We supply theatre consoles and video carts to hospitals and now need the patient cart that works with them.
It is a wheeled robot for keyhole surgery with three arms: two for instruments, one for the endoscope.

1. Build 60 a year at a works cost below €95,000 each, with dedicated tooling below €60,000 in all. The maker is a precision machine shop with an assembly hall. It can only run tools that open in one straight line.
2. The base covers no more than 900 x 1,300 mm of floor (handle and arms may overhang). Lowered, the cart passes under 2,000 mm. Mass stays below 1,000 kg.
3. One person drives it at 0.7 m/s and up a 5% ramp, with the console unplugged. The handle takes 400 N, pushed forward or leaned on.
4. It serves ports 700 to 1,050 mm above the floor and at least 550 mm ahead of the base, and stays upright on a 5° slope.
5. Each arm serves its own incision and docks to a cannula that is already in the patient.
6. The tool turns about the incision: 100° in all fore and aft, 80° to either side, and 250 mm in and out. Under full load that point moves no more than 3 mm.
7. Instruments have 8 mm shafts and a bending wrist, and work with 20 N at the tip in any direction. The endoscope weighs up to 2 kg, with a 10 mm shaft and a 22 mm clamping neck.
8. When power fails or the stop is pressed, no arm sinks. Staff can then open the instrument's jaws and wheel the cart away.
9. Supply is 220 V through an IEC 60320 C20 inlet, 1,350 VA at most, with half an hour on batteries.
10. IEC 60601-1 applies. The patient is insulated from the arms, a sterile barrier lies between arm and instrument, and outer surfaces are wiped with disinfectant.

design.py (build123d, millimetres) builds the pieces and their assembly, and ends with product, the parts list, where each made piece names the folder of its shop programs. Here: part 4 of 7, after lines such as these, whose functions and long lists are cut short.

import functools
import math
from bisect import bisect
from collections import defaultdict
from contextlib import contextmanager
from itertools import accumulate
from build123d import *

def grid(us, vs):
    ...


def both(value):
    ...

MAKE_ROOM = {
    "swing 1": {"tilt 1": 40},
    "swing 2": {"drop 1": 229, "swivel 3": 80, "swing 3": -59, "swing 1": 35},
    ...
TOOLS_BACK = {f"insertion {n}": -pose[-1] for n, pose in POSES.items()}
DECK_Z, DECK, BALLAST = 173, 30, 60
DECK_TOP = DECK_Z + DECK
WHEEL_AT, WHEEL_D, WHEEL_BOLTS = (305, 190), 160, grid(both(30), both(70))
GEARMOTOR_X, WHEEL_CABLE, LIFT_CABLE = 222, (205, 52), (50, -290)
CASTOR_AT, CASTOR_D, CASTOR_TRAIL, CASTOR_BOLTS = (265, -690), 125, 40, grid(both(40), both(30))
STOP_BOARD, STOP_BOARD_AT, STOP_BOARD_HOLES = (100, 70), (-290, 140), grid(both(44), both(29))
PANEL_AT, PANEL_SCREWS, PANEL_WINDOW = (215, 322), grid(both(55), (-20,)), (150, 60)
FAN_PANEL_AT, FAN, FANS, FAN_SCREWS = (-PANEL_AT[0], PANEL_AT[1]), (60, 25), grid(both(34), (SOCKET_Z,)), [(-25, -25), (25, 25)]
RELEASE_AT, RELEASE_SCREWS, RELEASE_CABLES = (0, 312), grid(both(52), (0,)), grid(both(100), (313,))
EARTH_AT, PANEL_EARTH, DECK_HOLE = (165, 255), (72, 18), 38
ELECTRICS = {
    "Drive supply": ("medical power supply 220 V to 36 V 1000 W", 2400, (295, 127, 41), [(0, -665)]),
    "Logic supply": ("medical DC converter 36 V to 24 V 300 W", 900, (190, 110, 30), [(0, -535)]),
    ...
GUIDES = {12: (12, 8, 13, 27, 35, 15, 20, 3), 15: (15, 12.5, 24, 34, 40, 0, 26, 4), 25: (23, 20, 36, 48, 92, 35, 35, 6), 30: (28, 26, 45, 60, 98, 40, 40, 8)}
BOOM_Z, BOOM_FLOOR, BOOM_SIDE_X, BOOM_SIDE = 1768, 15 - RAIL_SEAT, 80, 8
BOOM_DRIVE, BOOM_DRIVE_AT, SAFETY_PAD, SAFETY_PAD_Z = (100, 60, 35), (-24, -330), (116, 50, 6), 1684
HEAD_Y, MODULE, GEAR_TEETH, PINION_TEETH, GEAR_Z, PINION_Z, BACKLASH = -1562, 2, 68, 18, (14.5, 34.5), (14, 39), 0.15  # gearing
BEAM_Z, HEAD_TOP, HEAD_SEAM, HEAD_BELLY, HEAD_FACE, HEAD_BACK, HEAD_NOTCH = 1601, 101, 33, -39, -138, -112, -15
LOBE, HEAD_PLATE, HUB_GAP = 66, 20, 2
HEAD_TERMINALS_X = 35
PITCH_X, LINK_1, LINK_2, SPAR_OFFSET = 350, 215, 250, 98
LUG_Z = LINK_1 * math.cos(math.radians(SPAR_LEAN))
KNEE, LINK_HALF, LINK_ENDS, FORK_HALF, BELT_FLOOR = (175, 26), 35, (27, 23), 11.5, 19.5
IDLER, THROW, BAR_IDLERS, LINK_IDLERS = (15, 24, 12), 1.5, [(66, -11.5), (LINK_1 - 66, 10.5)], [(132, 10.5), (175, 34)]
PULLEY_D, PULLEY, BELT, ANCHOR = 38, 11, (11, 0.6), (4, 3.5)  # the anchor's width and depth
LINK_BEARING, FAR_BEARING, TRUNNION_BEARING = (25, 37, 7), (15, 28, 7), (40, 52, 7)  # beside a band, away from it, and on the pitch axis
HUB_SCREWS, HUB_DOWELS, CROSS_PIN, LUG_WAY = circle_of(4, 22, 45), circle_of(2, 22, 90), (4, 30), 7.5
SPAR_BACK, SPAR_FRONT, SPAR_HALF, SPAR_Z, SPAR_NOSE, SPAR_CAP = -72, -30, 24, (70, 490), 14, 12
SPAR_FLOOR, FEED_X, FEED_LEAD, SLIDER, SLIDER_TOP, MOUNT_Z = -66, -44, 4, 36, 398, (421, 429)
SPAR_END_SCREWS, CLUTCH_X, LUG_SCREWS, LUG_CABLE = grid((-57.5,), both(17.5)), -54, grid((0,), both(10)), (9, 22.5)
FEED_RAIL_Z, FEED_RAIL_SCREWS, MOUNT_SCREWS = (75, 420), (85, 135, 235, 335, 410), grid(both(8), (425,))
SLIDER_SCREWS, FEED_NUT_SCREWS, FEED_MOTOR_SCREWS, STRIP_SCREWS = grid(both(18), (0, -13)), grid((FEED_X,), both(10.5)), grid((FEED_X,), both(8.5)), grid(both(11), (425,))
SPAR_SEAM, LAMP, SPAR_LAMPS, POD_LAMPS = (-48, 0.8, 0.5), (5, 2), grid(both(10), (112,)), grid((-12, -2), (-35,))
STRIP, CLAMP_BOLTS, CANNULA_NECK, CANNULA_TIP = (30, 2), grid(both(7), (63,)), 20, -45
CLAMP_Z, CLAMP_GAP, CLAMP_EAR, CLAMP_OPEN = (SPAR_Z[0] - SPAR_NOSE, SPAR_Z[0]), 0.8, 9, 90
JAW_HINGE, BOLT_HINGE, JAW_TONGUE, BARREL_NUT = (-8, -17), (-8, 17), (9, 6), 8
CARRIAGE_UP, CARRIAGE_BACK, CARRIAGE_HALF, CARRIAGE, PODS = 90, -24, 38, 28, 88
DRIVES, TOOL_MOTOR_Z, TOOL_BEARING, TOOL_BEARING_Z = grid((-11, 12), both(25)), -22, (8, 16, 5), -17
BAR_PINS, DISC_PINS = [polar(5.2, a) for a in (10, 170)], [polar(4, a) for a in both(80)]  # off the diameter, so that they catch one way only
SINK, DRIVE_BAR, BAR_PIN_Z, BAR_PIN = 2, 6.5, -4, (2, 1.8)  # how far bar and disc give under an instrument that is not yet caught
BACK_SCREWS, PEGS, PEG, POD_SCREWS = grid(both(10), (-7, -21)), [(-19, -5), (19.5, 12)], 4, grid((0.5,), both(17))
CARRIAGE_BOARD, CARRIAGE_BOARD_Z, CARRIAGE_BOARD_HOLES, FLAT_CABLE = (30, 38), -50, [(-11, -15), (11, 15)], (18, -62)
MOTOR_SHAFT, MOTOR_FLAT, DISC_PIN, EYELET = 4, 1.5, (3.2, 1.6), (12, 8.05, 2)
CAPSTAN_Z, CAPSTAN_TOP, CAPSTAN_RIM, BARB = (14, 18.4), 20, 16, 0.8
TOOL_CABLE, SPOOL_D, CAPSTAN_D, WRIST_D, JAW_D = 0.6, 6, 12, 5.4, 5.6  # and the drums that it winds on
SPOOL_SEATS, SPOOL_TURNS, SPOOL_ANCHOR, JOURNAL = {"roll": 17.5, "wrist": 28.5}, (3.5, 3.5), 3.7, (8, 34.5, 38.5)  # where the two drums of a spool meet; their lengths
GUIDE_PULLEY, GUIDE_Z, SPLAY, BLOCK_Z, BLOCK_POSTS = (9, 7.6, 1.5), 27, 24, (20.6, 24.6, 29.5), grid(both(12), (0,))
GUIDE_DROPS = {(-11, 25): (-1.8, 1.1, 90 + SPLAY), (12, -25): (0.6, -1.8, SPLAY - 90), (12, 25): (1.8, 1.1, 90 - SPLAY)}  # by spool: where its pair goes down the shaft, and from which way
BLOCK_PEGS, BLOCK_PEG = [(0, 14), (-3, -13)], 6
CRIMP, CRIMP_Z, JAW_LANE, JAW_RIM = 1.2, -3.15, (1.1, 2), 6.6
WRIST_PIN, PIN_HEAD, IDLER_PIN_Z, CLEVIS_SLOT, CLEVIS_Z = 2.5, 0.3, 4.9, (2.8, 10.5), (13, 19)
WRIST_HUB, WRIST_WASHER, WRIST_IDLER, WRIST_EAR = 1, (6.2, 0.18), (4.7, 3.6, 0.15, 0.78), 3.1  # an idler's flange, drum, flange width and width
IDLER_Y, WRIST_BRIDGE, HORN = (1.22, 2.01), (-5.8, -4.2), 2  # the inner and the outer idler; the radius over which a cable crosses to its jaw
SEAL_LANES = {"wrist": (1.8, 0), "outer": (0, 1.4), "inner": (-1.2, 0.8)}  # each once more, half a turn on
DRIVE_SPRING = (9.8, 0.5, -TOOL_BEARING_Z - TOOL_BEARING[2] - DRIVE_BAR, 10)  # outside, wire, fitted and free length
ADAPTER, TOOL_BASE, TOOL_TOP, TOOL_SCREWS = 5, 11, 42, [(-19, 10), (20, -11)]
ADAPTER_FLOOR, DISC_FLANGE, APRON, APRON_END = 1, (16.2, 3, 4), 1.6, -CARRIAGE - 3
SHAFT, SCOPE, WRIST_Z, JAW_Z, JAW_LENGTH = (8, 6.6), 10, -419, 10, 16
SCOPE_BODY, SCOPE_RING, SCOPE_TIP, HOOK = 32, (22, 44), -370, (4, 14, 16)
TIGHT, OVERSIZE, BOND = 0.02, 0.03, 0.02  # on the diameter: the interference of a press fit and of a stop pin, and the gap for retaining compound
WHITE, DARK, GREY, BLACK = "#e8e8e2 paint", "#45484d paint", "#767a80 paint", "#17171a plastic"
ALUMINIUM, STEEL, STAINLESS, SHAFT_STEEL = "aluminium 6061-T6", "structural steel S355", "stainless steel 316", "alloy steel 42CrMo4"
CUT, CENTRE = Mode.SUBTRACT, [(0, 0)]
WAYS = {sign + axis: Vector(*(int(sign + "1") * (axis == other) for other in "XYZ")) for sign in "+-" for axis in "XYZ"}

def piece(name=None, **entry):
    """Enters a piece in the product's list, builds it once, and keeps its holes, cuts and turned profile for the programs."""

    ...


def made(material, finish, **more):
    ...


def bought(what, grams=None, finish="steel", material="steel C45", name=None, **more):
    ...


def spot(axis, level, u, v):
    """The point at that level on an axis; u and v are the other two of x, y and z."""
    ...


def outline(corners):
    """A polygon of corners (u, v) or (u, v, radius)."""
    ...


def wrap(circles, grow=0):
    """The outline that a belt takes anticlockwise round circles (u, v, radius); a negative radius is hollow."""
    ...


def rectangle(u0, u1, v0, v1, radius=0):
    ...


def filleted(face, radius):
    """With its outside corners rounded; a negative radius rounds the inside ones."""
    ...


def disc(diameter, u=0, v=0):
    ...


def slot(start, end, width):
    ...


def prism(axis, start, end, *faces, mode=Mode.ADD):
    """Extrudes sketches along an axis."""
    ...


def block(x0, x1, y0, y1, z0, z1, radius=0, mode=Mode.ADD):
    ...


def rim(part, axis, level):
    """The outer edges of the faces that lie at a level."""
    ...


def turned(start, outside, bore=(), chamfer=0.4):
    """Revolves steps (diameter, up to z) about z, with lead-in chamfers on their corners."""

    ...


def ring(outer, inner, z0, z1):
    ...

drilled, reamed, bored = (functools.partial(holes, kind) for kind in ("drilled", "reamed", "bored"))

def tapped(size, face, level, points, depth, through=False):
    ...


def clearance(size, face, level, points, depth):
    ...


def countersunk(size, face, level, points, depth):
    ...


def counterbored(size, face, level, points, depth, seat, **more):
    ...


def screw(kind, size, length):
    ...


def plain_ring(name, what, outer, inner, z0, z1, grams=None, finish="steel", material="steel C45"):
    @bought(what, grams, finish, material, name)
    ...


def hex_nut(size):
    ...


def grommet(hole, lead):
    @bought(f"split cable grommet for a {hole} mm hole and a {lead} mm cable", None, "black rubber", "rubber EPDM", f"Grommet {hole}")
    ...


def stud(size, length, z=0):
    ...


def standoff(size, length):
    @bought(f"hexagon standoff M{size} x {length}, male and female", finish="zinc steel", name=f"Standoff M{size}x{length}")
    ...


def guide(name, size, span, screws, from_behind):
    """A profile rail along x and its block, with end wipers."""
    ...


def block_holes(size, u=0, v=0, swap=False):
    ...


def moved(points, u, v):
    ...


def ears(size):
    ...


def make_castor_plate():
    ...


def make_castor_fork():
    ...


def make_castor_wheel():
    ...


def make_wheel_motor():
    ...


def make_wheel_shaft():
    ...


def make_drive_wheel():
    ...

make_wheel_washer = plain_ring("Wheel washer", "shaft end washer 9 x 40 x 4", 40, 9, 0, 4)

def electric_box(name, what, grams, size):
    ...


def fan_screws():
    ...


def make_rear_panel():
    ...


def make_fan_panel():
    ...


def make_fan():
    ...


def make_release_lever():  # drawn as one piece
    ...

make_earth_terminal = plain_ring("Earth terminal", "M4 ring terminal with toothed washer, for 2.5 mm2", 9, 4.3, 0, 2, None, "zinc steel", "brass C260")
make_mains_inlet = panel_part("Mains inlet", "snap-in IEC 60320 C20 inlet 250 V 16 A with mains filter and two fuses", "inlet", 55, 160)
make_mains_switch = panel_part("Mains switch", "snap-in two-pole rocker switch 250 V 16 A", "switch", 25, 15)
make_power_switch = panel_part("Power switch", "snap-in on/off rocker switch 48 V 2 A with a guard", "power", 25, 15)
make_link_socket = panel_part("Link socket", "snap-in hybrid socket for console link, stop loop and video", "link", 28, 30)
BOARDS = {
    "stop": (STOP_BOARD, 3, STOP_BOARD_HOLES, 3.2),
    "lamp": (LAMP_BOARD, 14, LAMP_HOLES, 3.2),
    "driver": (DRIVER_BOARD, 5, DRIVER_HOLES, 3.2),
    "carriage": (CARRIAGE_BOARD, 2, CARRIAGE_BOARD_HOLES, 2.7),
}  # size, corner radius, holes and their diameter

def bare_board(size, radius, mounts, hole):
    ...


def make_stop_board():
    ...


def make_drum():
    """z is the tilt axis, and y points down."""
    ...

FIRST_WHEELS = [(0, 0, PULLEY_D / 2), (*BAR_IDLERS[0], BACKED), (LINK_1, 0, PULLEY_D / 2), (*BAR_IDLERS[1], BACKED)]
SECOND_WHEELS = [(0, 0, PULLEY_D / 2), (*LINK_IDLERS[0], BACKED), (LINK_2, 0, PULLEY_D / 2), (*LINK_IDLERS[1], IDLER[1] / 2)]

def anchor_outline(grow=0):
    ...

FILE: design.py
def belt(name, circles):
    """The band, and one of the two anchors that are welded through its plies."""
    length = wrap(circles, BELT[1] / 2).outer_wire().length
    what = f"endless steel belt {BELT[0]} x {length:.1f}, twelve plies of 0.05 full-hard stainless strip, with two welded anchors"

    @bought(what, None, "stainless steel", "stainless spring steel 301", name)
    def make_belt():
        with BuildPart() as part:
            prism("Z", *both(BELT[0] / 2), Face(wrap(circles, BELT[1]).outer_wire(), [wrap(circles).outer_wire()]))
        return part.part

    @bought(what, None, "stainless steel", "stainless steel 304", f"{name} anchor")
    def make_anchor():
        with BuildPart() as part:
            prism("Z", *both(BELT[0] / 2), anchor_outline(-2 * BOND) & disc(PULLEY_D))
        return part.part

    return make_belt, make_anchor


# The bands carry up to 14 and 9 Nm, or 730 and 470 N: 160 MPa with 700 N of pretension, and 400 MPa of bending over an idler.
# Under that load they let the remote centre move 0.8 and 0.6. An eccentric idler on each strand sets tension and timing.
# Each pulley is pulled with 1,400 N, and the bearing beside it with 1,820 N at most; a full complement of balls bears 4.1 kN at rest.
make_first_belt, make_first_anchor = belt("First belt", FIRST_WHEELS)
make_second_belt, make_second_anchor = belt("Second belt", SECOND_WHEELS)
make_idler = plain_ring("Idler", "belt idler 24 x 12, bore 15, of two sealed 6802 ball bearings and a spacer", IDLER[1], IDLER[0], 0.2, 0.2 + IDLER[2], 16)  # drawn as one ring


@made(STAINLESS, "stainless steel")
def make_eccentric():
    top = IDLER[2] + 0.2
    with BuildPart() as part:
        turned(0, [(IDLER[0] - 2 * BOND, top)], chamfer=0.3)
        counterbored(4, "+Z", top, [(THROW, 0)], top, top - 8)
        drilled(2, "+Z", top, [(-5, 0)], 4, through=False)  # for the pin key that turns it
    return part.part


# ---------------------------------------------------------------- spar

FEED = "direct-drive ball screw 8 x 4 with servo motor 36 V 40 W, brake and encoder"


@made(ALUMINIUM, WHITE)
def make_lug():
    """About the last pivot, in the spar's directions."""
    foot = SPAR_OFFSET + SPAR_BACK
    with BuildPart() as part:
        prism("Y", *both(FORK_HALF - 0.5), outline([(foot, -18), (foot, 29), (8, 29, 6), (-15, 8, 14), (-15, -15, 14), (8, -18, 10)]))
        reamed(FAR_BEARING[0], "+Y", FORK_HALF - 0.5, CENTRE, 2 * FORK_HALF - 1)
        reamed(CROSS_PIN[0], "-Z", -18, CENTRE, 35, through=False)
        tapped(5, "+X", foot, LUG_SCREWS, 11)
        drilled(5, "+X", foot, [(LUG_WAY, LUG_CABLE[1])], foot + 5)
    return part.part


def spar_plan(front=2, *inside):
    half = [(SPAR_BACK, 15, 7), (SPAR_BACK + 16, SPAR_HALF, 22), (SPAR_FRONT, SPAR_HALF, front), *inside]
    return outline(half + [(c[0], -c[1], *c[2:]) for c in reversed(half)])


def spar_profile():
    x, wide, deep = SPAR_SEAM
    channel = spar_plan(2, (SPAR_FRONT, SPAR_HALF - 3), (SPAR_FLOOR + 12.5, SPAR_HALF - 3), (SPAR_FLOOR + 12.5, 14), (SPAR_FLOOR, 14))
    return (channel - [rectangle(x, x + wide, y - deep, y + deep) for y in both(SPAR_HALF)]).face()


@made("aluminium 6063-T6", WHITE)
def make_spar():
    floor = SPAR_FLOOR - SPAR_BACK
    with BuildPart() as part:
        prism("Z", *SPAR_Z, spar_profile())
        for face, z in zip(("-Z", "+Z"), SPAR_Z):
            tapped(3, face, z, SPAR_END_SCREWS, 10)
        countersunk(5, "+X", SPAR_FLOOR, moved(LUG_SCREWS, 0, LUG_Z), floor)
        drilled(6, "+X", SPAR_FLOOR, moved([LUG_CABLE], 0, LUG_Z), floor)
        countersunk(3, "-X", SPAR_BACK, grid((0,), FEED_RAIL_SCREWS) + MOUNT_SCREWS, floor)
    return part.part


def feed_guide():
    return guide("Feed", 12, FEED_RAIL_Z, FEED_RAIL_SCREWS, True)


@made(ALUMINIUM, WHITE)
def make_spar_nose():
    top = SPAR_Z[0]
    with BuildPart() as part:
        prism("Z", top - SPAR_NOSE, top, spar_plan())
        block(SPAR_FRONT - STRIP[1] - 0.1, SPAR_FRONT + 5, *both(STRIP[0] / 2 + 2), top - 2, top, 1.5, CUT)
        reamed(8, "+Z", top, [(FEED_X, 0)], 9, through=False)
        counterbored(3, "-Z", top - SPAR_NOSE, SPAR_END_SCREWS, SPAR_NOSE, 5)
        tapped(4, "+X", SPAR_FRONT, CLAMP_BOLTS, 9)
    return part.part


make_feed_bush = plain_ring("Feed bush", "sintered bronze bush 5 x 8 x 6", 8 + 2 * TIGHT, 5.03, -6, 0, None, "bronze", "phosphor bronze")
make_stop_ring = plain_ring("Stop ring", "self-adhesive polyurethane buffer ring 9 x 14 x 5", 14, 9, 0, 5, None, BLACK, "TPU")
HOOK_AT = (SPAR_FRONT - 6, SPAR_Z[1] + SPAR_CAP / 2 - 1)


@made("PA12", WHITE)
def make_spar_cap():
    top = SPAR_Z[1] + SPAR_CAP
    with BuildPart() as part:
        prism("Z", SPAR_Z[1], top, spar_plan(4))
        fillet(rim(part, "Z", top), 3)
        drilled(19.1, "+Z", top, [(CLUTCH_X, 0)], SPAR_CAP)
        counterbored(3, "+Z", top, SPAR_END_SCREWS, SPAR_CAP, 6)
        bored(HOOK[0] + 0.1, "+Y", SPAR_HALF, [HOOK_AT], 12, through=False)
    return part.part


@made("brass C260", "brass")
def make_cable_hook():
    wire, radius, leg = HOOK
    with BuildPart() as part:
        with BuildLine() as path:
            FilletPolyline((0, -12), (0, 2 + radius), (2 * radius + leg, 2 + radius), (2 * radius + leg, -6), radius=radius)
        with BuildSketch(Plane((0, -12, 0), z_dir=(0, 1, 0))):
            Circle(wire / 2)
        sweep(path=path.wire())
    return part.part


@made("stainless steel 304", "#85888d paint")
def make_strip():
    with BuildPart() as part:
        prism("X", SPAR_FRONT - STRIP[1], SPAR_FRONT, rectangle(*both(STRIP[0] / 2), SPAR_Z[0] - 2, SPAR_Z[1]))
        countersunk(3, "+X", SPAR_FRONT, STRIP_SCREWS, STRIP[1])
        drilled(LAMP[0] + 0.1, "+X", SPAR_FRONT, SPAR_LAMPS, STRIP[1])
    return part.part


@made(ALUMINIUM, "aluminium")
def make_feed_mount():
    low, high = MOUNT_Z
    with BuildPart() as part:
        block(SPAR_FLOOR, SPAR_FRONT - STRIP[1], -13.8, 13.8, low, high)
        drilled(9, "-Z", low, [(FEED_X, 0)], high - low)
        countersunk(2.5, "-Z", low, FEED_MOTOR_SCREWS, high - low)
        tapped(3, "-X", SPAR_FLOOR, MOUNT_SCREWS, 8)
        tapped(3, "+X", SPAR_FRONT - STRIP[1], STRIP_SCREWS, 6)
    return part.part


@bought(FEED, 130, "blackened steel")
def make_feed_motor():
    with BuildPart() as part:
        turned(MOUNT_Z[1], [(22, SPAR_Z[1] - 3)], [(8.1, SPAR_Z[1] - 15), (0, SPAR_Z[1] - 3)])
        tapped(2.5, "-Z", MOUNT_Z[1], moved(FEED_MOTOR_SCREWS, -FEED_X, 0), 6)
    return part.part


@bought(FEED, 160)
def make_feed_screw():
    with BuildPart() as part:
        turned(SPAR_Z[0] - 6, [(5, SPAR_Z[0] + 0.2), (8, SPAR_Z[1] - 15.1)])
    return part.part


@bought(FEED, 25)
def make_feed_nut():
    with BuildPart() as part:
        block(-7, 7, -15, 15, -5, 0, 4)
        prism("Z", 0, 22, disc(13))
        prism("Z", -5, 22, disc(8.1), mode=CUT)
        countersunk(3, "-Z", -5, moved(FEED_NUT_SCREWS, -FEED_X, 0), 5)
    return part.part


SLIDER_BACK, PLATE_X = SPAR_FLOOR + GUIDES[12][2], SPAR_FRONT + 0.5


@made(ALUMINIUM, "aluminium")
def make_slider():
    face = SPAR_FRONT - STRIP[1] - 0.5
    with BuildPart() as part:
        block(SLIDER_BACK, PLATE_X, *both(SPAR_HALF - 3.4), *both(SLIDER / 2))
        block(face, PLATE_X, *both(STRIP[0] / 2 + 0.4), *both(SLIDER / 2), mode=CUT)
        counterbored(3, "+X", face, block_holes(12, swap=True), face - SLIDER_BACK, 14.5)
        tapped(3, "+X", PLATE_X, SLIDER_SCREWS, 8)
        reamed(13, "-Z", -SLIDER / 2, [(FEED_X, 0)], SLIDER)
        tapped(3, "-Z", -SLIDER / 2, FEED_NUT_SCREWS, 5.8)
    return part.part


@made(ALUMINIUM, WHITE)
def make_back_plate():
    thick = CARRIAGE_BACK - PLATE_X
    with BuildPart() as part:
        prism("X", PLATE_X, CARRIAGE_BACK, rectangle(*both(SPAR_HALF), -CARRIAGE_UP - SLIDER / 2, 0, 4))
        countersunk(4, "-X", PLATE_X, BACK_SCREWS, thick)
        countersunk(3, "+X", CARRIAGE_BACK, moved(SLIDER_SCREWS, 0, -CARRIAGE_UP), thick)
        tapped(2.5, "+X", CARRIAGE_BACK, moved(CARRIAGE_BOARD_HOLES, 0, CARRIAGE_BOARD_Z), thick, True)
        drilled(5, "+X", CARRIAGE_BACK, [FLAT_CABLE], thick)  # for the flat cable
    return part.part


make_cable_bush = plain_ring("Cable bush", "nylon insulating bush 4 x 5 x 5.5", 5.04, 4, 0, CARRIAGE_BACK - PLATE_X, None, "white plastic", "PA6")


def slit_ring(bore, outside, back, half, z0, z1, x):
    """A ring on a foot, slit at the front, which a thumb screw at x draws shut."""
    foot = outline([(back, -half), (back + 7, -half, 2), (back + 7, -13), (0, -13), (0, 13), (back + 7, 13), (back + 7, half, 2), (back, half)])
    prism("Z", z0, z1, filleted(foot + disc(outside) + rectangle(0, x + 5.5, -7, 7, 3), -2.6))
    bored(bore, "+Z", z1, CENTRE, z1 - z0)
    block(0, x + 6, -0.8, 0.8, z0, z1, mode=CUT)
    clearance(4, "+Y", 7, [(x, (z0 + z1) / 2)], 7)
    tapped(4, "-Y", -7, [(x, (z0 + z1) / 2)], 6.2, True)


CLAMP_MID = sum(CLAMP_Z) / 2


@made("acetal (POM)", BLACK)
def make_cannula_clamp():
    """The saddle that takes a placed cannula from the front. With its jaw it insulates the patient from the arm."""
    (hinge_x, hinge_y), (bolt_x, bolt_y), (wide, high) = JAW_HINGE, BOLT_HINGE, JAW_TONGUE
    with BuildPart() as part:
        prism("Z", *CLAMP_Z, outline([(SPAR_FRONT, -SPAR_HALF, 2), (-CLAMP_GAP, -SPAR_HALF, 7), (-CLAMP_GAP, SPAR_HALF, 7), (SPAR_FRONT, SPAR_HALF, 2)]))
        prism("Z", *CLAMP_Z, disc(CANNULA_NECK), mode=CUT)
        counterbored(4, "+X", -CLAMP_GAP, CLAMP_BOLTS, -CLAMP_GAP - SPAR_FRONT, -CLAMP_GAP - SPAR_FRONT - 8)
        prism("X", hinge_x - wide / 2, 0, rectangle(-SPAR_HALF - 4, hinge_y + wide / 2 + 1, CLAMP_MID - high / 2 - 0.1, CLAMP_MID + high / 2 + 0.1, 1.3), mode=CUT)
        prism("X", bolt_x - 2, 0, rectangle(bolt_y - 4, SPAR_HALF + 4, CLAMP_MID - 2.2, CLAMP_MID + 2.2, 1.6), mode=CUT)
        reamed(4, "+Z", CLAMP_Z[1], [JAW_HINGE], SPAR_NOSE)
        reamed(BARREL_NUT, "+Z", CLAMP_Z[1], [BOLT_HINGE], SPAR_NOSE)
    return part.part


@made("acetal (POM)", BLACK)
def make_cannula_jaw():
    """It swings clear of the cannula's way; the swing bolt draws it shut."""
    (x, y), (wide, high), radius = JAW_HINGE, JAW_TONGUE, CANNULA_NECK / 2 + 5
    ears = rectangle(CLAMP_GAP, CLAMP_EAR, y - wide / 2, SPAR_HALF - 1, 2)
    with BuildPart() as part:
        prism("Z", *CLAMP_Z, filleted((disc(2 * radius) & rectangle(CLAMP_GAP, radius + 1, -radius, radius)) + ears, -1.6))
        prism("Z", CLAMP_MID - high / 2, CLAMP_MID + high / 2, wrap([(x, y, wide / 2 - 0.5), (x + 6, y, wide / 2)]), slot((x + 6, y), (CLAMP_GAP + 3, y), wide))
        prism("Z", *CLAMP_Z, slot((0, 0), (y / 4, -x / 4), CANNULA_NECK), mode=CUT)  # eased along its swing
        prism("Y", BOLT_HINGE[1] - 2, SPAR_HALF, rectangle(-3, radius, CLAMP_MID - 2.2, CLAMP_MID + 2.2), mode=CUT)
        drilled(4.1, "+Z", CLAMP_MID + high / 2, [JAW_HINGE], high)
    return part.part


@made(STAINLESS, "stainless steel")
def make_barrel_nut():
    with BuildPart() as part:
        turned(-SPAR_NOSE / 2, [(BARREL_NUT - 0.08, SPAR_NOSE / 2)])
        tapped(4, "+X", BARREL_NUT / 2, CENTRE, BARREL_NUT, True)
    return part.part


def thumb_screw(name, length):
    @bought(f"knurled thumb screw DIN 464 M4 x {length}", 7, "blackened steel", "stainless steel 304", name)
    def make_screw():
        with BuildPart() as part:
            turned(0, [(8, 9), (16, 13)])
            stud(4, length)
        return part.part

    return make_screw


make_thumb_screw, make_swing_bolt = thumb_screw("Thumb screw", 14), thumb_screw("Swing bolt", 20)


def cannula_tube(tool):
    return tool + 2.5, tool + 0.5


def cannula(name, tool):
    """The head and the tube."""
    top, (outside, bore) = SPAR_Z[0], cannula_tube(tool)

    @piece(f"{name} cannula head", material=STAINLESS, finish="stainless steel")
    def make_head():
        with BuildPart() as part:
            groove = [(24, CLAMP_Z[0] - 0.1), (CANNULA_NECK - 0.02, top + 0.1)]
            turned(CLAMP_Z[0] - 12, [(16, CLAMP_Z[0] - 3), *groove, (26, top + 16)], [(outside + 0.03, top + 4), (20, top + 16)], 0.3)
        return part.part

    @piece(f"{name} cannula", material=STAINLESS, finish="stainless steel")
    def make_tube():
        with BuildPart() as part:
            ring(outside, bore, CANNULA_TIP, top + 4)
        return part.part

    return make_head, make_tube


make_tool_cannula_head, make_tool_cannula = cannula("Tool", SHAFT[0])
make_scope_cannula_head, make_scope_cannula = cannula("Scope", SCOPE)


def cannula_seal(name, tool):
    """Its lip seals on the tool. The duckbill below, drawn as the tool spreads it, shuts the cannula when the tool is out."""

    @bought(f"cannula seal for {tool} mm tools, with duckbill valve", 3, "black rubber", "silicone", name)
    def make_seal():
        with BuildPart() as part:
            turned(-8, [(21.2, 0), (24, 5)], [(15, 3), (tool - 0.5, 5)], 0.8)
            revolve(Plane.XZ.location * outline([(tool / 2, -10), (tool / 2 + 0.6, -10), (8.4, 2), (7.8, 2)]), Axis.Z)
        return part.part

    return make_seal


make_tool_seal, make_scope_seal = cannula_seal("Tool seal", SHAFT[0]), cannula_seal("Scope seal", SCOPE)


# ---------------------------------------------------------------- carriage, instrument and endoscope

TOOL_MOTOR = "servo gearmotor 16 mm 24 V 15 W 12000 rpm, planetary 84:1, with motor encoder and absolute output encoder"


def carriage_plan(inset=0):
    return rectangle(*both(-CARRIAGE_BACK - inset), *both(CARRIAGE_HALF - inset), 9 - inset)


@made(ALUMINIUM, WHITE)
def make_carriage():
    with BuildPart() as part:
        prism("Z", -CARRIAGE, 0, carriage_plan())
        prism("Z", -CARRIAGE, 0, slot((0, 0), (40, 0), 13), mode=CUT)
        bored(TOOL_BEARING[1] + BOND, "-Z", -CARRIAGE, DRIVES, CARRIAGE + TOOL_BEARING_Z + TOOL_BEARING[2], through=False)
        drilled(14.5, "+Z", 0, DRIVES, CARRIAGE)
        drilled(PEG + 0.2, "+Z", 0, PEGS, 4.5, through=False)
        tapped(3, "-Z", -CARRIAGE, POD_SCREWS, 7)
        tapped(4, "-X", CARRIAGE_BACK, BACK_SCREWS, 9)
        for face, y in zip(("-Y", "+Y"), both(CARRIAGE_HALF)):
            tapped(3, face, y, [(x, TOOL_MOTOR_Z - 3) for x, _ in DRIVES[::2]], 5.5, True)
    return part.part


@made("PA12", WHITE)
def make_pods():
    def plan(wall):
        front, half = -CARRIAGE_BACK - wall, CARRIAGE_HALF - 1 - wall
        side = [(-front, half, 8 - wall), (front, half, 9 - wall), (front, 12 + wall, 7 - wall), (-9 - wall, 12 + wall, 3 + wall)]
        return outline(side + [(x, -y, r) for x, y, r in reversed(side)])

    with BuildPart() as part:
        prism("Z", -PODS, -CARRIAGE, plan(0))
        fillet(rim(part, "Z", -PODS), 2.5)
        prism("Z", 2 - PODS, -CARRIAGE, plan(2), mode=CUT)
        block(CARRIAGE_BACK, CARRIAGE_BACK + 3, -21, 21, 2 - PODS + 10, -CARRIAGE, mode=CUT)
        prism("Z", 1 - PODS, -CARRIAGE, *(disc(9.4, *p) for p in POD_SCREWS))
        counterbored(3, "-Z", -PODS, POD_SCREWS, PODS - CARRIAGE, PODS - CARRIAGE - 3)
        for face, y in zip(("-Y", "+Y"), both(CARRIAGE_HALF - 1)):
            drilled(LAMP[0] + 0.2, face, y, POD_LAMPS, LAMP[1] + 0.5)
    return part.part


@made("FR4", "green")
def make_carriage_board():
    with BuildPart() as part:
        bare_board(*BOARDS["carriage"])
    return part.part


make_board_spacer = plain_ring("Board spacer", "nylon spacer 2.7 x 5 x 3", 5, 2.7, 0, 3, None, "white plastic", "PA6")


@bought(TOOL_MOTOR, 58, "stainless steel")
def make_tool_motor():
    with BuildPart() as part:
        turned(-82, [(TOOL_BEARING[1] - 0.04, TOOL_MOTOR_Z)], [(0, TOOL_MOTOR_Z - 10), (MOTOR_SHAFT + 0.06, TOOL_MOTOR_Z)])
    return part.part

@bought(TOOL_MOTOR)
def make_tool_motor_shaft():
    with BuildPart() as part:
        prism("Z", TOOL_MOTOR_Z - 9.9, TOOL_MOTOR_Z + 8, disc(MOTOR_SHAFT))
        block(MOTOR_FLAT, 2, -2, 2, TOOL_MOTOR_Z + 1, TOOL_MOTOR_Z + 8, mode=CUT)
    return part.part


@made(STAINLESS, "stainless steel")
def make_drive_hub():
    with BuildPart() as part:
        turned(TOOL_MOTOR_Z + 0.5, [(10, TOOL_BEARING_Z), (TOOL_BEARING[0] + 0.005, -SINK - 0.1)], chamfer=0.3)
        reamed(MOTOR_SHAFT, "-Z", TOOL_MOTOR_Z + 0.5, CENTRE, 10, through=False)
        tapped(2.5, "+X", 5, [(0, TOOL_BEARING_Z - 2.2)], 3.5, True)
        reamed(2, "+Y", 4, [(0, BAR_PIN_Z)], 8)
    return part.part


@made("stainless steel 304", "stainless steel")
def make_drive_spring():  # two free coils; drawn as their envelope
    with BuildPart() as part:
        outer, wire, fitted, _ = DRIVE_SPRING
        ring(outer, outer - 2 * wire, 0, fitted)
    return part.part


@made(STAINLESS, "stainless steel")
def make_drive_bar():
    with BuildPart() as part:
        ring(14, TOOL_BEARING[0] + 0.1, -DRIVE_BAR, 0)
        prism("Z", 0, BAR_PIN[1], *(disc(BAR_PIN[0], *p) for p in BAR_PINS))
        block(-1.04, 1.04, -8, 8, BAR_PIN_Z - 1, 0, mode=CUT)
    return part.part


@made("acetal (POM)", "#3b62b5 plastic")
def make_adapter_disc():
    """Captive in the adapter; it sinks into the carriage with the sprung bar, until the motor has turned its pins into the spool."""
    flange, low, high = DISC_FLANGE
    with BuildPart() as part:
        turned(0, [(14.2, low), (flange, high - 0.1), (12.7, ADAPTER)], chamfer=0)
        prism("Z", ADAPTER, ADAPTER + DISC_PIN[1], *(disc(DISC_PIN[0], *p) for p in DISC_PINS))
        bored(BAR_PIN[0] + 0.1, "-Z", 0, BAR_PINS, BAR_PIN[1] + 0.2, through=False)
    return part.part


APRON_X, APRON_Y, SLEEVE = (-8, 9), CARRIAGE_HALF + 0.3, (12.4, 10)


@made("PA12", BLACK)
def make_adapter():
    """The sterile barrier, and the patient's insulation: no metal crosses it. An apron on each side clips it to the carriage,
    two pegs of its own locate it and the instrument, and a sleeve lines the shaft's way."""
    y, out = CARRIAGE_HALF, APRON_Y + APRON
    barb = [(APRON_Y, -CARRIAGE - 0.1), (y - BARB, -CARRIAGE - 0.1), (APRON_Y, APRON_END), (out, APRON_END)]
    apron = [(y - 2, ADAPTER_FLOOR), (APRON_Y, ADAPTER_FLOOR), *barb, (out, ADAPTER - 1), (out - 1, ADAPTER), (y - 2, ADAPTER)]
    with BuildPart() as part:
        prism("Z", ADAPTER_FLOOR, ADAPTER, carriage_plan(0.8))
        prism("X", *APRON_X, outline(apron), outline([(-u, v) for u, v in apron]))
        prism("Z", APRON_END, ADAPTER_FLOOR, disc(SLEEVE[0]))
        prism("Z", -4, TOOL_BASE - 1, *(disc(PEG, *p) for p in PEGS))
        chamfer(rim(part, "Z", -4) + rim(part, "Z", TOOL_BASE - 1), 0.5)
        prism("Z", ADAPTER_FLOOR, DISC_FLANGE[2], *(disc(DISC_FLANGE[0] + 0.5, *p) for p in DRIVES), mode=CUT)
        prism("Z", APRON_END, ADAPTER, disc(SLEEVE[1]), *(disc(13.2, *p) for p in DRIVES), mode=CUT)
    return part.part


@made("PC", BLACK)
def make_adapter_floor():  # the drape is sealed between it and the adapter
    with BuildPart() as part:
        prism("Z", 0, ADAPTER_FLOOR, carriage_plan(0.8))
        prism("Z", 0, ADAPTER_FLOOR, disc(SLEEVE[0] + 0.4), *(disc(14.6, *p) for p in DRIVES), *(disc(PEG + 0.4, *p) for p in PEGS), mode=CUT)
    return part.part


@made("PA12", BLACK)
def make_tool_base():
    """With a release lever on each side, which rocks on a neck; its barb catches under the adapter's apron."""
    y, (low, high), foot = APRON_Y + APRON, (ADAPTER + 1.9, TOOL_BASE - 1.9), APRON_END - 0.1
    inner, root = y + 0.3, CARRIAGE_HALF - 2
    catch = [(inner, foot), (y - BARB, foot), (y + 0.6, foot - 3), (y + 2.9, foot - 3)]
    lever = [(root, low), (inner, low), *catch, (y + 2.9, 0), (y + 3.6, high), (y + 5, 30, 0.8), (y + 2.3, 30, 0.8), (inner, TOOL_BASE), (inner, high), (root, high)]
    with BuildPart() as part:
        prism("Z", ADAPTER, TOOL_BASE, carriage_plan())
        prism("Z", ADAPTER, TOOL_BASE, *(rectangle(-5.6, 6.6, side - 1.2, side + 1.2) for side in both(CARRIAGE_HALF)), mode=CUT)
        prism("X", -5, 6, outline(lever), outline([(-c[0], *c[1:]) for c in lever]))
        drilled(13.3, "+Z", TOOL_BASE, DRIVES, TOOL_BASE - ADAPTER)
        drilled(SHAFT[0] + 0.3, "+Z", TOOL_BASE, CENTRE, TOOL_BASE - ADAPTER)
        drilled(PEG + 0.3, "+Z", TOOL_BASE, PEGS, TOOL_BASE - ADAPTER)
        countersunk(3, "-Z", ADAPTER, TOOL_SCREWS + BLOCK_POSTS, TOOL_BASE - ADAPTER)
    return part.part


@made("PA12", WHITE)
def make_tool_cover():
    journal, low, high = JOURNAL
    with BuildPart() as part:
        prism("Z", TOOL_BASE, TOOL_TOP, carriage_plan())
        fillet(rim(part, "Z", TOOL_TOP), 4)
        prism("Z", TOOL_BASE, TOOL_TOP - 3, carriage_plan(2), mode=CUT)
        prism("Z", low + 0.3, TOOL_TOP - 2, disc(19), *(disc(journal + 5, *p) for p in DRIVES + BLOCK_PEGS))
        prism("Z", TOOL_BASE, TOOL_TOP - 2, *(disc(8, *p) for p in TOOL_SCREWS))
        bored(journal + 0.3, "-Z", low + 0.3, DRIVES, high - low, through=False)
        bored(BLOCK_PEG + 0.2, "-Z", low + 0.3, BLOCK_PEGS, high - low, through=False)
        drilled(3.2, "+Z", TOOL_TOP, DRIVES, TOOL_TOP - high)  # a hex key turns a spool through these, to free the jaws without power
        bored(4, "-Z", TOOL_BASE, TOOL_SCREWS, 8, through=False)
        drilled(6, "+Z", TOOL_TOP, CENTRE, TOOL_TOP - low, recess=(14.1, 4))  # flush port
        prism("Z", TOOL_TOP - 1.5, TOOL_TOP, slot((-14.5, -9), (-14.5, 9), 7), mode=CUT)
        for face, y in zip(("-Y", "+Y"), both(CARRIAGE_HALF)):
            drilled(3, face, y, [(11, 29)], 2.5, recess=(7, 0.8))  # drains
    return part.part


@bought("polished ceramic bush 8 x 12 x 2", 1, "white plastic", "glass")
def make_eyelet():  # the shaft turns in it, and the capstan bears on it
    with BuildPart() as part:
        turned(0, [(EYELET[0], EYELET[2])], [(EYELET[1], EYELET[2])], 0.2)
    return part.part


def guide_frames():
    """One for each pair of guide pulleys, at their centre: x toward the spool, y along their pin."""
    reach = (GUIDE_PULLEY[1] + TOOL_CABLE) / 2
    return [Pos(x, y, GUIDE_Z) * Rot(0, 0, angle) * Pos(reach, 0, 0) for x, y, angle in GUIDE_DROPS.values()]


def pin_side(frame):
    """The flank of the pulley block from which a pair's pin goes in."""
    return math.copysign(1, frame.position.X * Plane(frame).y_dir.X)


@made("aluminium 7075-T6", "aluminium")
def make_pulley_block():
    """It stands on two legs, and two pegs hold it in the cover beside the spools' journals, so the plastics take no moment from it:
    of the wrist cable's 175 N, 125 N go into the cover at 2.8 MPa, and 35 N into the base."""
    (low, ear, top), (outside, _, width), flank = BLOCK_Z, GUIDE_PULLEY, 5
    plans = [Pos(0, 0, -GUIDE_Z) * frame for frame in guide_frames()]
    with BuildPart() as part:
        prism("Z", low, ear, wrap([(*BLOCK_POSTS[0], 3.5), (*BLOCK_PEGS[1], 3.5), (2.5, -7.5, 7), (*BLOCK_POSTS[1], 3.5), (4, 7.5, 7), (*BLOCK_PEGS[0], 3.5), (-4, 7.5, 7)]))
        prism("Z", TOOL_BASE, low, *(disc(7, *p) for p in BLOCK_POSTS))
        prism("Z", ear, JOURNAL[2], *(disc(BLOCK_PEG, *p) for p in BLOCK_PEGS))
        prism("Z", ear, top, wrap([(-5, -1, 2), (2.5, -7.5, 6), (4, 7.5, 6), (-4, 7.5, 6)]))
        prism("Z", low, top, disc(SHAFT[1]), *(plan * rectangle(-outside / 2 - 1, outside / 2 + 1.5, *both(width + 0.1), 1.3) for plan in plans), mode=CUT)
        prism("Z", ear, top, *(plan * rectangle(-3, 3, *sorted(pin_side(plan) * y for y in (flank, 14)), 1.3) for plan in plans), mode=CUT)
        bored(EYELET[0] + 2 * BOND, "-Z", low, CENTRE, CAPSTAN_TOP + EYELET[2] - low, through=False)
        tapped(3, "-Z", TOOL_BASE, BLOCK_POSTS, 8)
        for frame in guide_frames():
            side = pin_side(frame)
            reamed(2, Plane(frame).y_dir * side, None, [(frame * Pos(0, flank * side, 0)).position], 7.8, through=False, point=118)
    return part.part


@made(STAINLESS, "stainless steel")
def make_guide_pulley():
    outside, groove, width = GUIDE_PULLEY
    with BuildPart() as part:
        turned(0, [(outside, 0.35), (groove, width - 0.35), (outside, width)], [(2.03, width)], 0)
    return part.part


def spool(name, seat):
    """A spool and its upper drum. Each anchors one cable of a pair; the drum is turned to tension them, and its screw locks it."""
    (lower, upper), (journal, low, high) = SPOOL_TURNS, JOURNAL

    @piece(name, material=STAINLESS, finish="stainless steel")
    def make_spool():
        with BuildPart() as part:
            turned(ADAPTER + 0.05, [(13, TOOL_BASE + 0.1), (15, seat - 1.5 - lower), (SPOOL_D, seat - 1.5), (11, seat)], chamfer=0.3)
            drilled(DISC_PIN[0] + 0.1, "-Z", ADAPTER + 0.05, DISC_PINS, 2.2, through=False)
            tapped(3, "+Z", seat, CENTRE, 8.5)
            drilled(0.8, "+Z", seat, [(SPOOL_ANCHOR, 0)], 1.5, recess=(CRIMP, 0.9))  # for the cable and its crimp
        return part.part

    @piece(f"{name} drum", material=STAINLESS, finish="stainless steel")
    def make_drum():
        with BuildPart() as part:
            turned(seat, [(11, seat + 1.5), (SPOOL_D, seat + 1.5 + upper), (11, low), (journal, high)], [(3.2, high - 3.5), (6, high)], 0.3)
            drilled(0.8, "-Z", seat, [(-SPOOL_ANCHOR, 0)], 1.5, recess=(CRIMP, 0.9))
        return part.part

    return make_spool, make_drum


ROLL_SPOOL, WRIST_SPOOL = spool("Roll spool", SPOOL_SEATS["roll"]), spool("Spool", SPOOL_SEATS["wrist"])


CAPSTAN_ANCHORS = {"-Z": (0, 6.6), "+Z": (0, -6.6)}


@made(STAINLESS, "blackened steel")
def make_capstan():
    (low, high), foot = CAPSTAN_Z, TOOL_BASE + 0.1
    with BuildPart() as part:
        turned(foot, [(CAPSTAN_RIM, low), (CAPSTAN_D, high), (CAPSTAN_RIM, CAPSTAN_TOP)], [(SHAFT[0] + 0.03, CAPSTAN_TOP)], 0)
        for face, level, depth in (("-Z", foot, low - foot), ("+Z", CAPSTAN_TOP, CAPSTAN_TOP - high)):
            drilled(0.8, face, level, [CAPSTAN_ANCHORS[face]], depth, recess=(CRIMP, 0.9))  # for a cable and its crimp
    return part.part


@made(STAINLESS, "blackened steel")
def make_tool_shaft():
    """Of hard-drawn tube. Capstan and clevis are laser-welded to it, so that its bore stays clear for the cables."""
    with BuildPart() as part:
        ring(*SHAFT, WRIST_Z + CLEVIS_Z[0], CAPSTAN_TOP + EYELET[2] - 0.1)
    return part.part


@bought("silicone gas seal 7 x 4 for six 0.6 mm cables", 0.2, "white plastic", "silicone")
def make_shaft_seal():
    with BuildPart() as part:
        prism("Z", 0, 4, disc(SHAFT[1] + 0.4))
        prism("Z", 0, 4, *(disc(TOOL_CABLE, side * x, side * y) for x, y in SEAL_LANES.values() for side in both(1)), mode=CUT)
    return part.part


def pin_holes(axis, face, half, places):
    """Reamed through both ears, and sunk at each end for a pin's head that lies half from the middle."""
    sink = WRIST_PIN + 2 * (PIN_HEAD + face - half)
    reamed(WRIST_PIN, "+" + axis, face, places, 2 * face, sink=sink)
    drilled(WRIST_PIN - 0.1, "-" + axis, -face, places, 1, sink=sink)


CLEVIS_PIN = SHAFT[0] / 2 - PIN_HEAD


# The wrist's pin is bent with 350 MPa by a 20 N grip, and with 550 MPa by three spools at their rated torque.
@functools.cache
def wrist_pin(half):
    @bought(f"countersunk rivet {WRIST_PIN} x {2 * half:g}, stainless 17-4 PH, 860 MPa yield", None, "stainless steel", "stainless steel 420", f"Wrist pin {WRIST_PIN}x{2 * half:g}", set=True)
    def make_pin():
        r = WRIST_PIN / 2
        with BuildPart() as part:
            revolve(Plane.XZ.location * outline([(0, -half), (r + PIN_HEAD, -half), (r, PIN_HEAD - half), (r, half - PIN_HEAD), (r + PIN_HEAD, half), (0, half)]), Axis.Z)
        return part.part

    return make_pin


@made(STAINLESS, "blackened steel")
def make_clevis():
    (shoulder, top), (gap, deep) = CLEVIS_Z, CLEVIS_SLOT
    with BuildPart() as part:
        turned(-3.5, [(SHAFT[0], shoulder), (SHAFT[1] - 0.04, top)], [(5.5, top)], 0.3)
        block(-5, 5, *both(gap), -3.5, deep, mode=CUT)
        prism("Y", -5, 5, outline([(-5, 20), (-5, 5), (-3, 3), (-3, -3, 2.9), (3, -3, 2.9), (3, 3), (5, 5), (5, 20)]), mode=Mode.INTERSECT)
        pin_holes("Y", SHAFT[0] / 2, CLEVIS_PIN, [(0, 0), (0, IDLER_PIN_Z)])
    return part.part


HORN_X = HORN + TOOL_CABLE / 2 - (JAW_LANE[0] + 0.4)


@made("stainless steel 420", "stainless steel")
def make_wrist_link():
    """Its ears close the jaws' cable grooves. A polished horn on each side leads the inner cable across to the far jaw."""
    (low, high), half, room = WRIST_BRIDGE, WRIST_HUB + 0.2, JAW_LANE[1] + 0.05
    horn = disc(2 * HORN, HORN_X, low) & rectangle(-HORN, HORN_X, low, high)
    with BuildPart() as part:
        prism("Y", *both(WRIST_HUB), filleted(disc(WRIST_D) + rectangle(-1.5, 1.5, -5, 0) + rectangle(*both(WRIST_EAR), -5, high), -0.8))
        prism("X", *both(WRIST_EAR), rectangle(*both(half), -JAW_Z, high), wrap([(0, -JAW_Z, 2.4), (0, low - 1, half)]))
        prism("X", *both(room + 0.35), disc(JAW_RIM - 0.2, 0, -JAW_Z))
        prism("Y", -4, 4, rectangle(*both(room), -JAW_Z - 6, low, 0.8), mode=CUT)
        prism("Y", half, 2.7, horn)
        prism("Y", -2.7, -half, Rot(0, 180, 0) * horn)
        reamed(WRIST_PIN + 0.03, "+Y", WRIST_HUB, CENTRE, 2 * WRIST_HUB)
        pin_holes("X", WRIST_EAR, WRIST_EAR, [(0, -JAW_Z)])
        drilled(0.7, "+X", 3, [(0, CRIMP_Z)], 6)  # the cable runs through, and its crimp lies in the pocket
        drilled(CRIMP, "+Y", WRIST_HUB, [(0, CRIMP_Z)], 2 * WRIST_HUB)
    return part.part


# One on each side of the link keeps the wrist's cable on its drum.
make_wrist_washer = plain_ring("Wrist washer", "stainless shim washer 2.6 x 6.2 x 0.18", WRIST_WASHER[0], WRIST_PIN + 0.1, 0, WRIST_WASHER[1], None, "stainless steel", "stainless steel 304")


@made(STAINLESS, "stainless steel")
def make_wrist_idler():
    """The next idler's flange, or the clevis's ear, closes its groove."""
    flange, drum, lip, width = WRIST_IDLER
    with BuildPart() as part:
        turned(0, [(flange, lip), (drum, width)], [(WRIST_PIN + 0.03, width)], 0)
    return part.part


@made(STAINLESS, "stainless steel")
def make_idler_spacer():
    with BuildPart() as part:
        ring(3.4, WRIST_PIN + 0.03, *both(IDLER_Y[0] - 0.02))
    return part.part


@made("stainless steel 420", "stainless steel")
def make_jaw():
    """About its pivot; it grips with its face on y = 0. Its cable lies between its rim and the wrist link's ear.
    The rim runs on into the blade as an unbroken web, 1.07 x 4.5 beside the crimp, where 20 N across the tip make 300 MPa."""
    web, face = JAW_LANE
    with BuildPart() as part:
        prism("X", 0.03, web, disc(JAW_RIM), outline([(0, 0), (-2.6, -2), (-1.2, -4, 1), (0, -4.2), (0, -6), (2.1, -6), (3.25, -0.5)]))
        prism("X", web, face, disc(JAW_D), rectangle(0, 2, -6, 0))
        prism("X", -1.6, 1.6, outline([(0, -4.4), (0, -JAW_LENGTH, 0.3), (1.1, -JAW_LENGTH, 0.6), (2.3, -4.4)]))
        drilled(WRIST_PIN + 0.1, "+X", face, CENTRE, face)
        drilled(0.7, "+Y", 2.4, [(web + 0.4, CRIMP_Z)], 2.5)  # the cable runs through, and its crimp lies in the pocket
        bored(CRIMP, "+X", face, [(1, CRIMP_Z)], face - web, through=False)
    return part.part


@made("acetal (POM)", BLACK)
def make_scope_holder():
    """It insulates the endoscope, and so the patient, from the arm."""
    with BuildPart() as part:
        slit_ring(*SCOPE_RING, CARRIAGE_BACK, SPAR_HALF, -CARRIAGE, 0, SCOPE_RING[1] / 2 + 5)
        tapped(4, "-X", CARRIAGE_BACK, BACK_SCREWS, 12)
    return part.part


@bought("3D video endoscope 10 mm x 330, 80 degree field, with camera head", 650, "#55585d paint", "stainless steel 304")
def make_endoscope():
    with BuildPart() as part:
        turned(SCOPE_TIP, [(SCOPE, -42), (18, -CARRIAGE - 2), (SCOPE_RING[0] - 0.02, 0), (38, 12), (26, 22), (SCOPE_BODY, 85), (22, 96), (16, 128)], chamfer=2.5)
        block(-17, 17, -15, 15, 30, 80, 7)
    return part.part


# ---------------------------------------------------------------- putting it together

COPIES, USED, BODIES, STEPS = defaultdict(list), {}, defaultdict(list), [[]]
JOINS, JOINTS, STOPS, SPRINGS, COUPLES, DRIVEN, TOOLS, CABLES = [], [], [], [], [], [], [], []
HERE, FLIP = Location(), Rot(180, 0, 0)
ALONG_X, ALONG_Y = Plane.YZ.location, Rot(-90, 0, 0)  # z along +x, and along +y


def point(frame, *at):
    return [round(v, 4) for v in (frame * Pos(*at)).position]


def heading(frame, way):
    way = WAYS[way] if isinstance(way, str) else Vector(way)
    return [round(v, 6) for v in (frame * Pos(way)).position - frame.position]


def facing(frame, face, level, u=0, v=0):
    return frame * Plane(spot(face, level, u, v), z_dir=WAYS[face]).location


def copy(part, body, place):
    USED[part.name] = part
    COPIES[part.name].append(place * part())
    BODIES[body].append(f"{part.name}-{len(COPIES[part.name])}")
    return BODIES[body][-1]


def step(names, frame, way, travel):
    """A way is the side that they come from, or a list of moves from their place outward."""
    if isinstance(way, list):
        STEPS[-1].append({"put": names, "path": [heading(frame, move) for move in way]})
    else:
        STEPS[-1].append({"put": names, **({"from": heading(frame, way), "travel": travel} if STEPS[-1] else {})})


def join(how, name, *others):
    JOINS.extend([name, other, how] for other in others)


def put(part, body, place, way="+Z", travel=80, **joins):
    name = copy(part, body, place)
    step([name], place, way, travel)
    for how, other in joins.items():
        join(how, name, other)
    return name


def several(part, body, places, way="+Z", travel=40, **joins):
    names = [copy(part, body, place) for place in places]
    step(names, places[0], way, travel)
    for how, other in joins.items():
        join(how, other, *names)
    return names


def unit(place, way, travel, *parts):
    """The parts of one bought unit: (piece, body), or (piece, body, place within the unit)."""
    names = [copy(part, body, place * (within[0] if within else HERE)) for part, body, *within in parts]
    step(names, place, way, travel)
    return names


def screws(kind, size, length, body, frame, face, level, points, travel=0, aside=0):
    """Where there is little room above them, they come in from aside."""
    if not aside:
        return several(screw(kind, size, length), body, [facing(frame, face, level, *p) for p in points], "+Z", travel or length + 3)
    for p in points:
        step([copy(screw(kind, size, length), body, facing(frame, face, level, *p))], frame, [WAYS[face] * (travel or length + 3), spot(face, 0, *p).normalized() * aside], 0)


cap_screws, flat_screws, button_screws = (functools.partial(screws, kind) for kind in ("Screw", "Flat screw", "Button screw"))


@contextmanager
def bench(name, frame=HERE, way="+Z", travel=150):
    """What is put inside is built aside first, and then goes in as one."""
    STEPS.append([])
    yield
    steps = STEPS.pop()
    STEPS[-1].append({"group": name, "steps": steps})
    STEPS[-1].append({"put": ["@" + name]}) if len(STEPS[-1]) == 1 else step(["@" + name], frame, way, travel)


def joint(kind, name, on, frame, axis="+Z", span=None, now=0, **more):
    """The body that a joint moves has the joint's name."""
    limits = {"range": [span[0] - now, span[1] - now]} if span else {}
    JOINTS.append({"name": name, "type": kind, "on": on, "moves": name, "at": point(frame, 0, 0, 0), "axis": heading(frame, axis), **limits, **more})
    return JOINTS[-1]


def ends(limited, low, high):
    """The stops of a set-up joint."""
    limited["after"] = {**TOOLS_BACK, **MAKE_ROOM.get(limited["name"], {})}
    STOPS.extend({"joint": limited["name"], "at": at, "between": list(pair)} for at, pair in zip(limited["range"], (low, high)))


def drive(name, by, rated, peak, speed, brake=True):
    DRIVEN.append({"joint": name, "by": list(by), "rated": rated, "peak": peak, "speed": speed, "brake": brake})


def follows(name, driver, ratio, between=None, **more):
    COUPLES.append({"follows": name, "drive": driver, "ratio": ratio, **({"between": list(between)} if between else {}), **more})


def via(body, frame, *points):
    """Points of a cable on one body: x, y, z and the way it runs."""
    return [[body, point(frame, *p[:3]), heading(frame, p[3])] for p in points]


def cable(d, *runs, finish="black rubber"):
    CABLES.append({"d": d, "finish": finish, "through": [p for run in runs for p in run]})


def twin(d, *runs):
    """Two cores side by side."""
    cable(d, *runs)
    cable(d, [[body, [x, y, round(z + d, 3)], way] for run in runs for body, (x, y, z), way in run])


def rail_with_blocks(parts, frame, way, travel, rail_body, block_body, places, *more):
    return unit(frame, way, travel, (parts[0], rail_body), *((parts[1], block_body, Pos(x, 0, 0)) for x in places), *more)


# ---------------------------------------------------------------- the cart

DECK_FRAME, BOOM, HEAD_FRAME = Pos(0, 0, DECK_TOP), Pos(0, 0, BOOM_Z), Pos(0, HEAD_Y, BEAM_Z)
BOOM_DRIVE_FRAME = BOOM * Pos(*BOOM_DRIVE_AT, BOOM_FLOOR) * Rot(0, 0, 90)
HEAD_TERMINALS = HEAD_FRAME * Pos(-HEAD_TERMINALS_X, 0, -HUB_GAP)
SIDES, TYRES = {"left": -1, "right": 1}, []


def running_gear():
    for name, side in SIDES.items():
        top = Pos(side * CASTOR_AT[0], CASTOR_AT[1], DECK_Z)
        axle = Pos(0, CASTOR_TRAIL, CASTOR_D / 2 - DECK_Z) * ALONG_X
        *_, tyre = unit(top, "-Z", 60, (make_castor_plate, "base"), (make_castor_fork, f"{name} castor"), (make_castor_wheel, f"{name} castor wheel", axle))
        cap_screws(8, 20, "base", top, "-Z", -6, CASTOR_BOLTS)
        joint("hinge", f"{name} castor", "base", top * Pos(0, 0, -26))
        joint("hinge", f"{name} castor wheel", f"{name} castor", top * axle)
        TYRES.append([f"{name} castor wheel", tyre])

        gear, wheel, out = Pos(side * GEARMOTOR_X, WHEEL_AT[1], WHEEL_D / 2), f"{name} wheel", Rot(0, 90 * side, 0)
        motor = unit(gear, "-Z", 60, (make_wheel_motor, "base"), (make_wheel_shaft, wheel, out))
        cap_screws(8, 20, "base", gear, "-Z", DECK_Z - WHEEL_D / 2 - 8, moved(WHEEL_BOLTS, 0, -30))
        hub = gear * out * Pos(0, 0, WHEEL_AT[0] - GEARMOTOR_X)
        TYRES.append([wheel, put(make_drive_wheel, wheel, hub, travel=140)])
        put(make_wheel_washer, wheel, hub * Pos(0, 0, 25))
        cap_screws(8, 20, wheel, hub, "+Z", 29, CENTRE)
        joint("hinge", wheel, "base", gear, "+X")
        drive(wheel, motor, 26, 70, 600)


def electrics():
    for name, (what, grams, size, places) in ELECTRICS.items():
        several(electric_box(name, what, grams, size), "base", [DECK_FRAME * Pos(*p) for p in places], travel=70)
        cap_screws(4, 10, "base", DECK_FRAME, "+Z", 2, [p for place in places for p in moved(ears(size), *place)])
    board = DECK_FRAME * Pos(*STOP_BOARD_AT, 10)
    several(standoff(3, 10), "base", [board * Pos(*p, -10) for p in STOP_BOARD_HOLES])
    put(make_stop_board, "base", board)
    cap_screws(3, 6, "base", board, "+Z", 1.6, STOP_BOARD_HOLES)
    frame = DECK_FRAME * Pos(*PANEL_AT)
    rear = put(make_rear_panel, "base", frame)
    cap_screws(4, 10, "base", frame, "+Z", 2, PANEL_SCREWS)
    for socket in (make_mains_inlet, make_mains_switch, make_power_switch, make_link_socket):
        put(socket, "base", frame, "+Y", 70, snap=rear)
    cap_screws(4, 10, "base", frame, "+Y", 2, [PANEL_EARTH])
    put(make_earth_terminal, "base", facing(frame, "-Y", 0, *PANEL_EARTH), travel=15)
    put(hex_nut(4), "base", facing(frame, "-Y", -2, *PANEL_EARTH), travel=15)
    put(make_earth_terminal, "base", DECK_FRAME * Pos(*EARTH_AT), travel=15)
    cap_screws(4, 10, "base", DECK_FRAME, "+Z", 2, [EARTH_AT])

    frame = DECK_FRAME * Pos(*RELEASE_AT)
    put(make_release_lever, "base", frame, "+Y", 40)
    cap_screws(4, 12, "base", frame, "+Z", 3, RELEASE_SCREWS)
    several(grommet(8, 5), "base", [DECK_FRAME * Pos(*p) for p in RELEASE_CABLES], press="Deck-1")
    for x, y in RELEASE_CABLES:
        side = math.copysign(1, x)
        down = via("base", DECK_FRAME, (44 * side, y, 45, (side, 0, 0)), (x, y, 8, "-Z"), (x, y, -DECK - 5, "-Z"))
        cable(5, down, via("base", HERE, (175 * side, y, 125, (side, 0, 0)), (GEARMOTOR_X * side, WHEEL_AT[1] + 45, 110, "-Y")))
    frame = DECK_FRAME * Pos(*FAN_PANEL_AT)
    put(make_fan_panel, "base", frame)
    cap_screws(4, 10, "base", frame, "+Z", 2, PANEL_SCREWS)
    several(make_fan, "base", [frame * Pos(x, 0, z) for x, z in FANS], "-Y")
    cap_screws(4, 35, "base", frame, "+Y", 2, fan_screws())
    several(hex_nut(4), "base", [facing(frame, "-Y", -FAN[1], *p) for p in fan_screws()], travel=15)
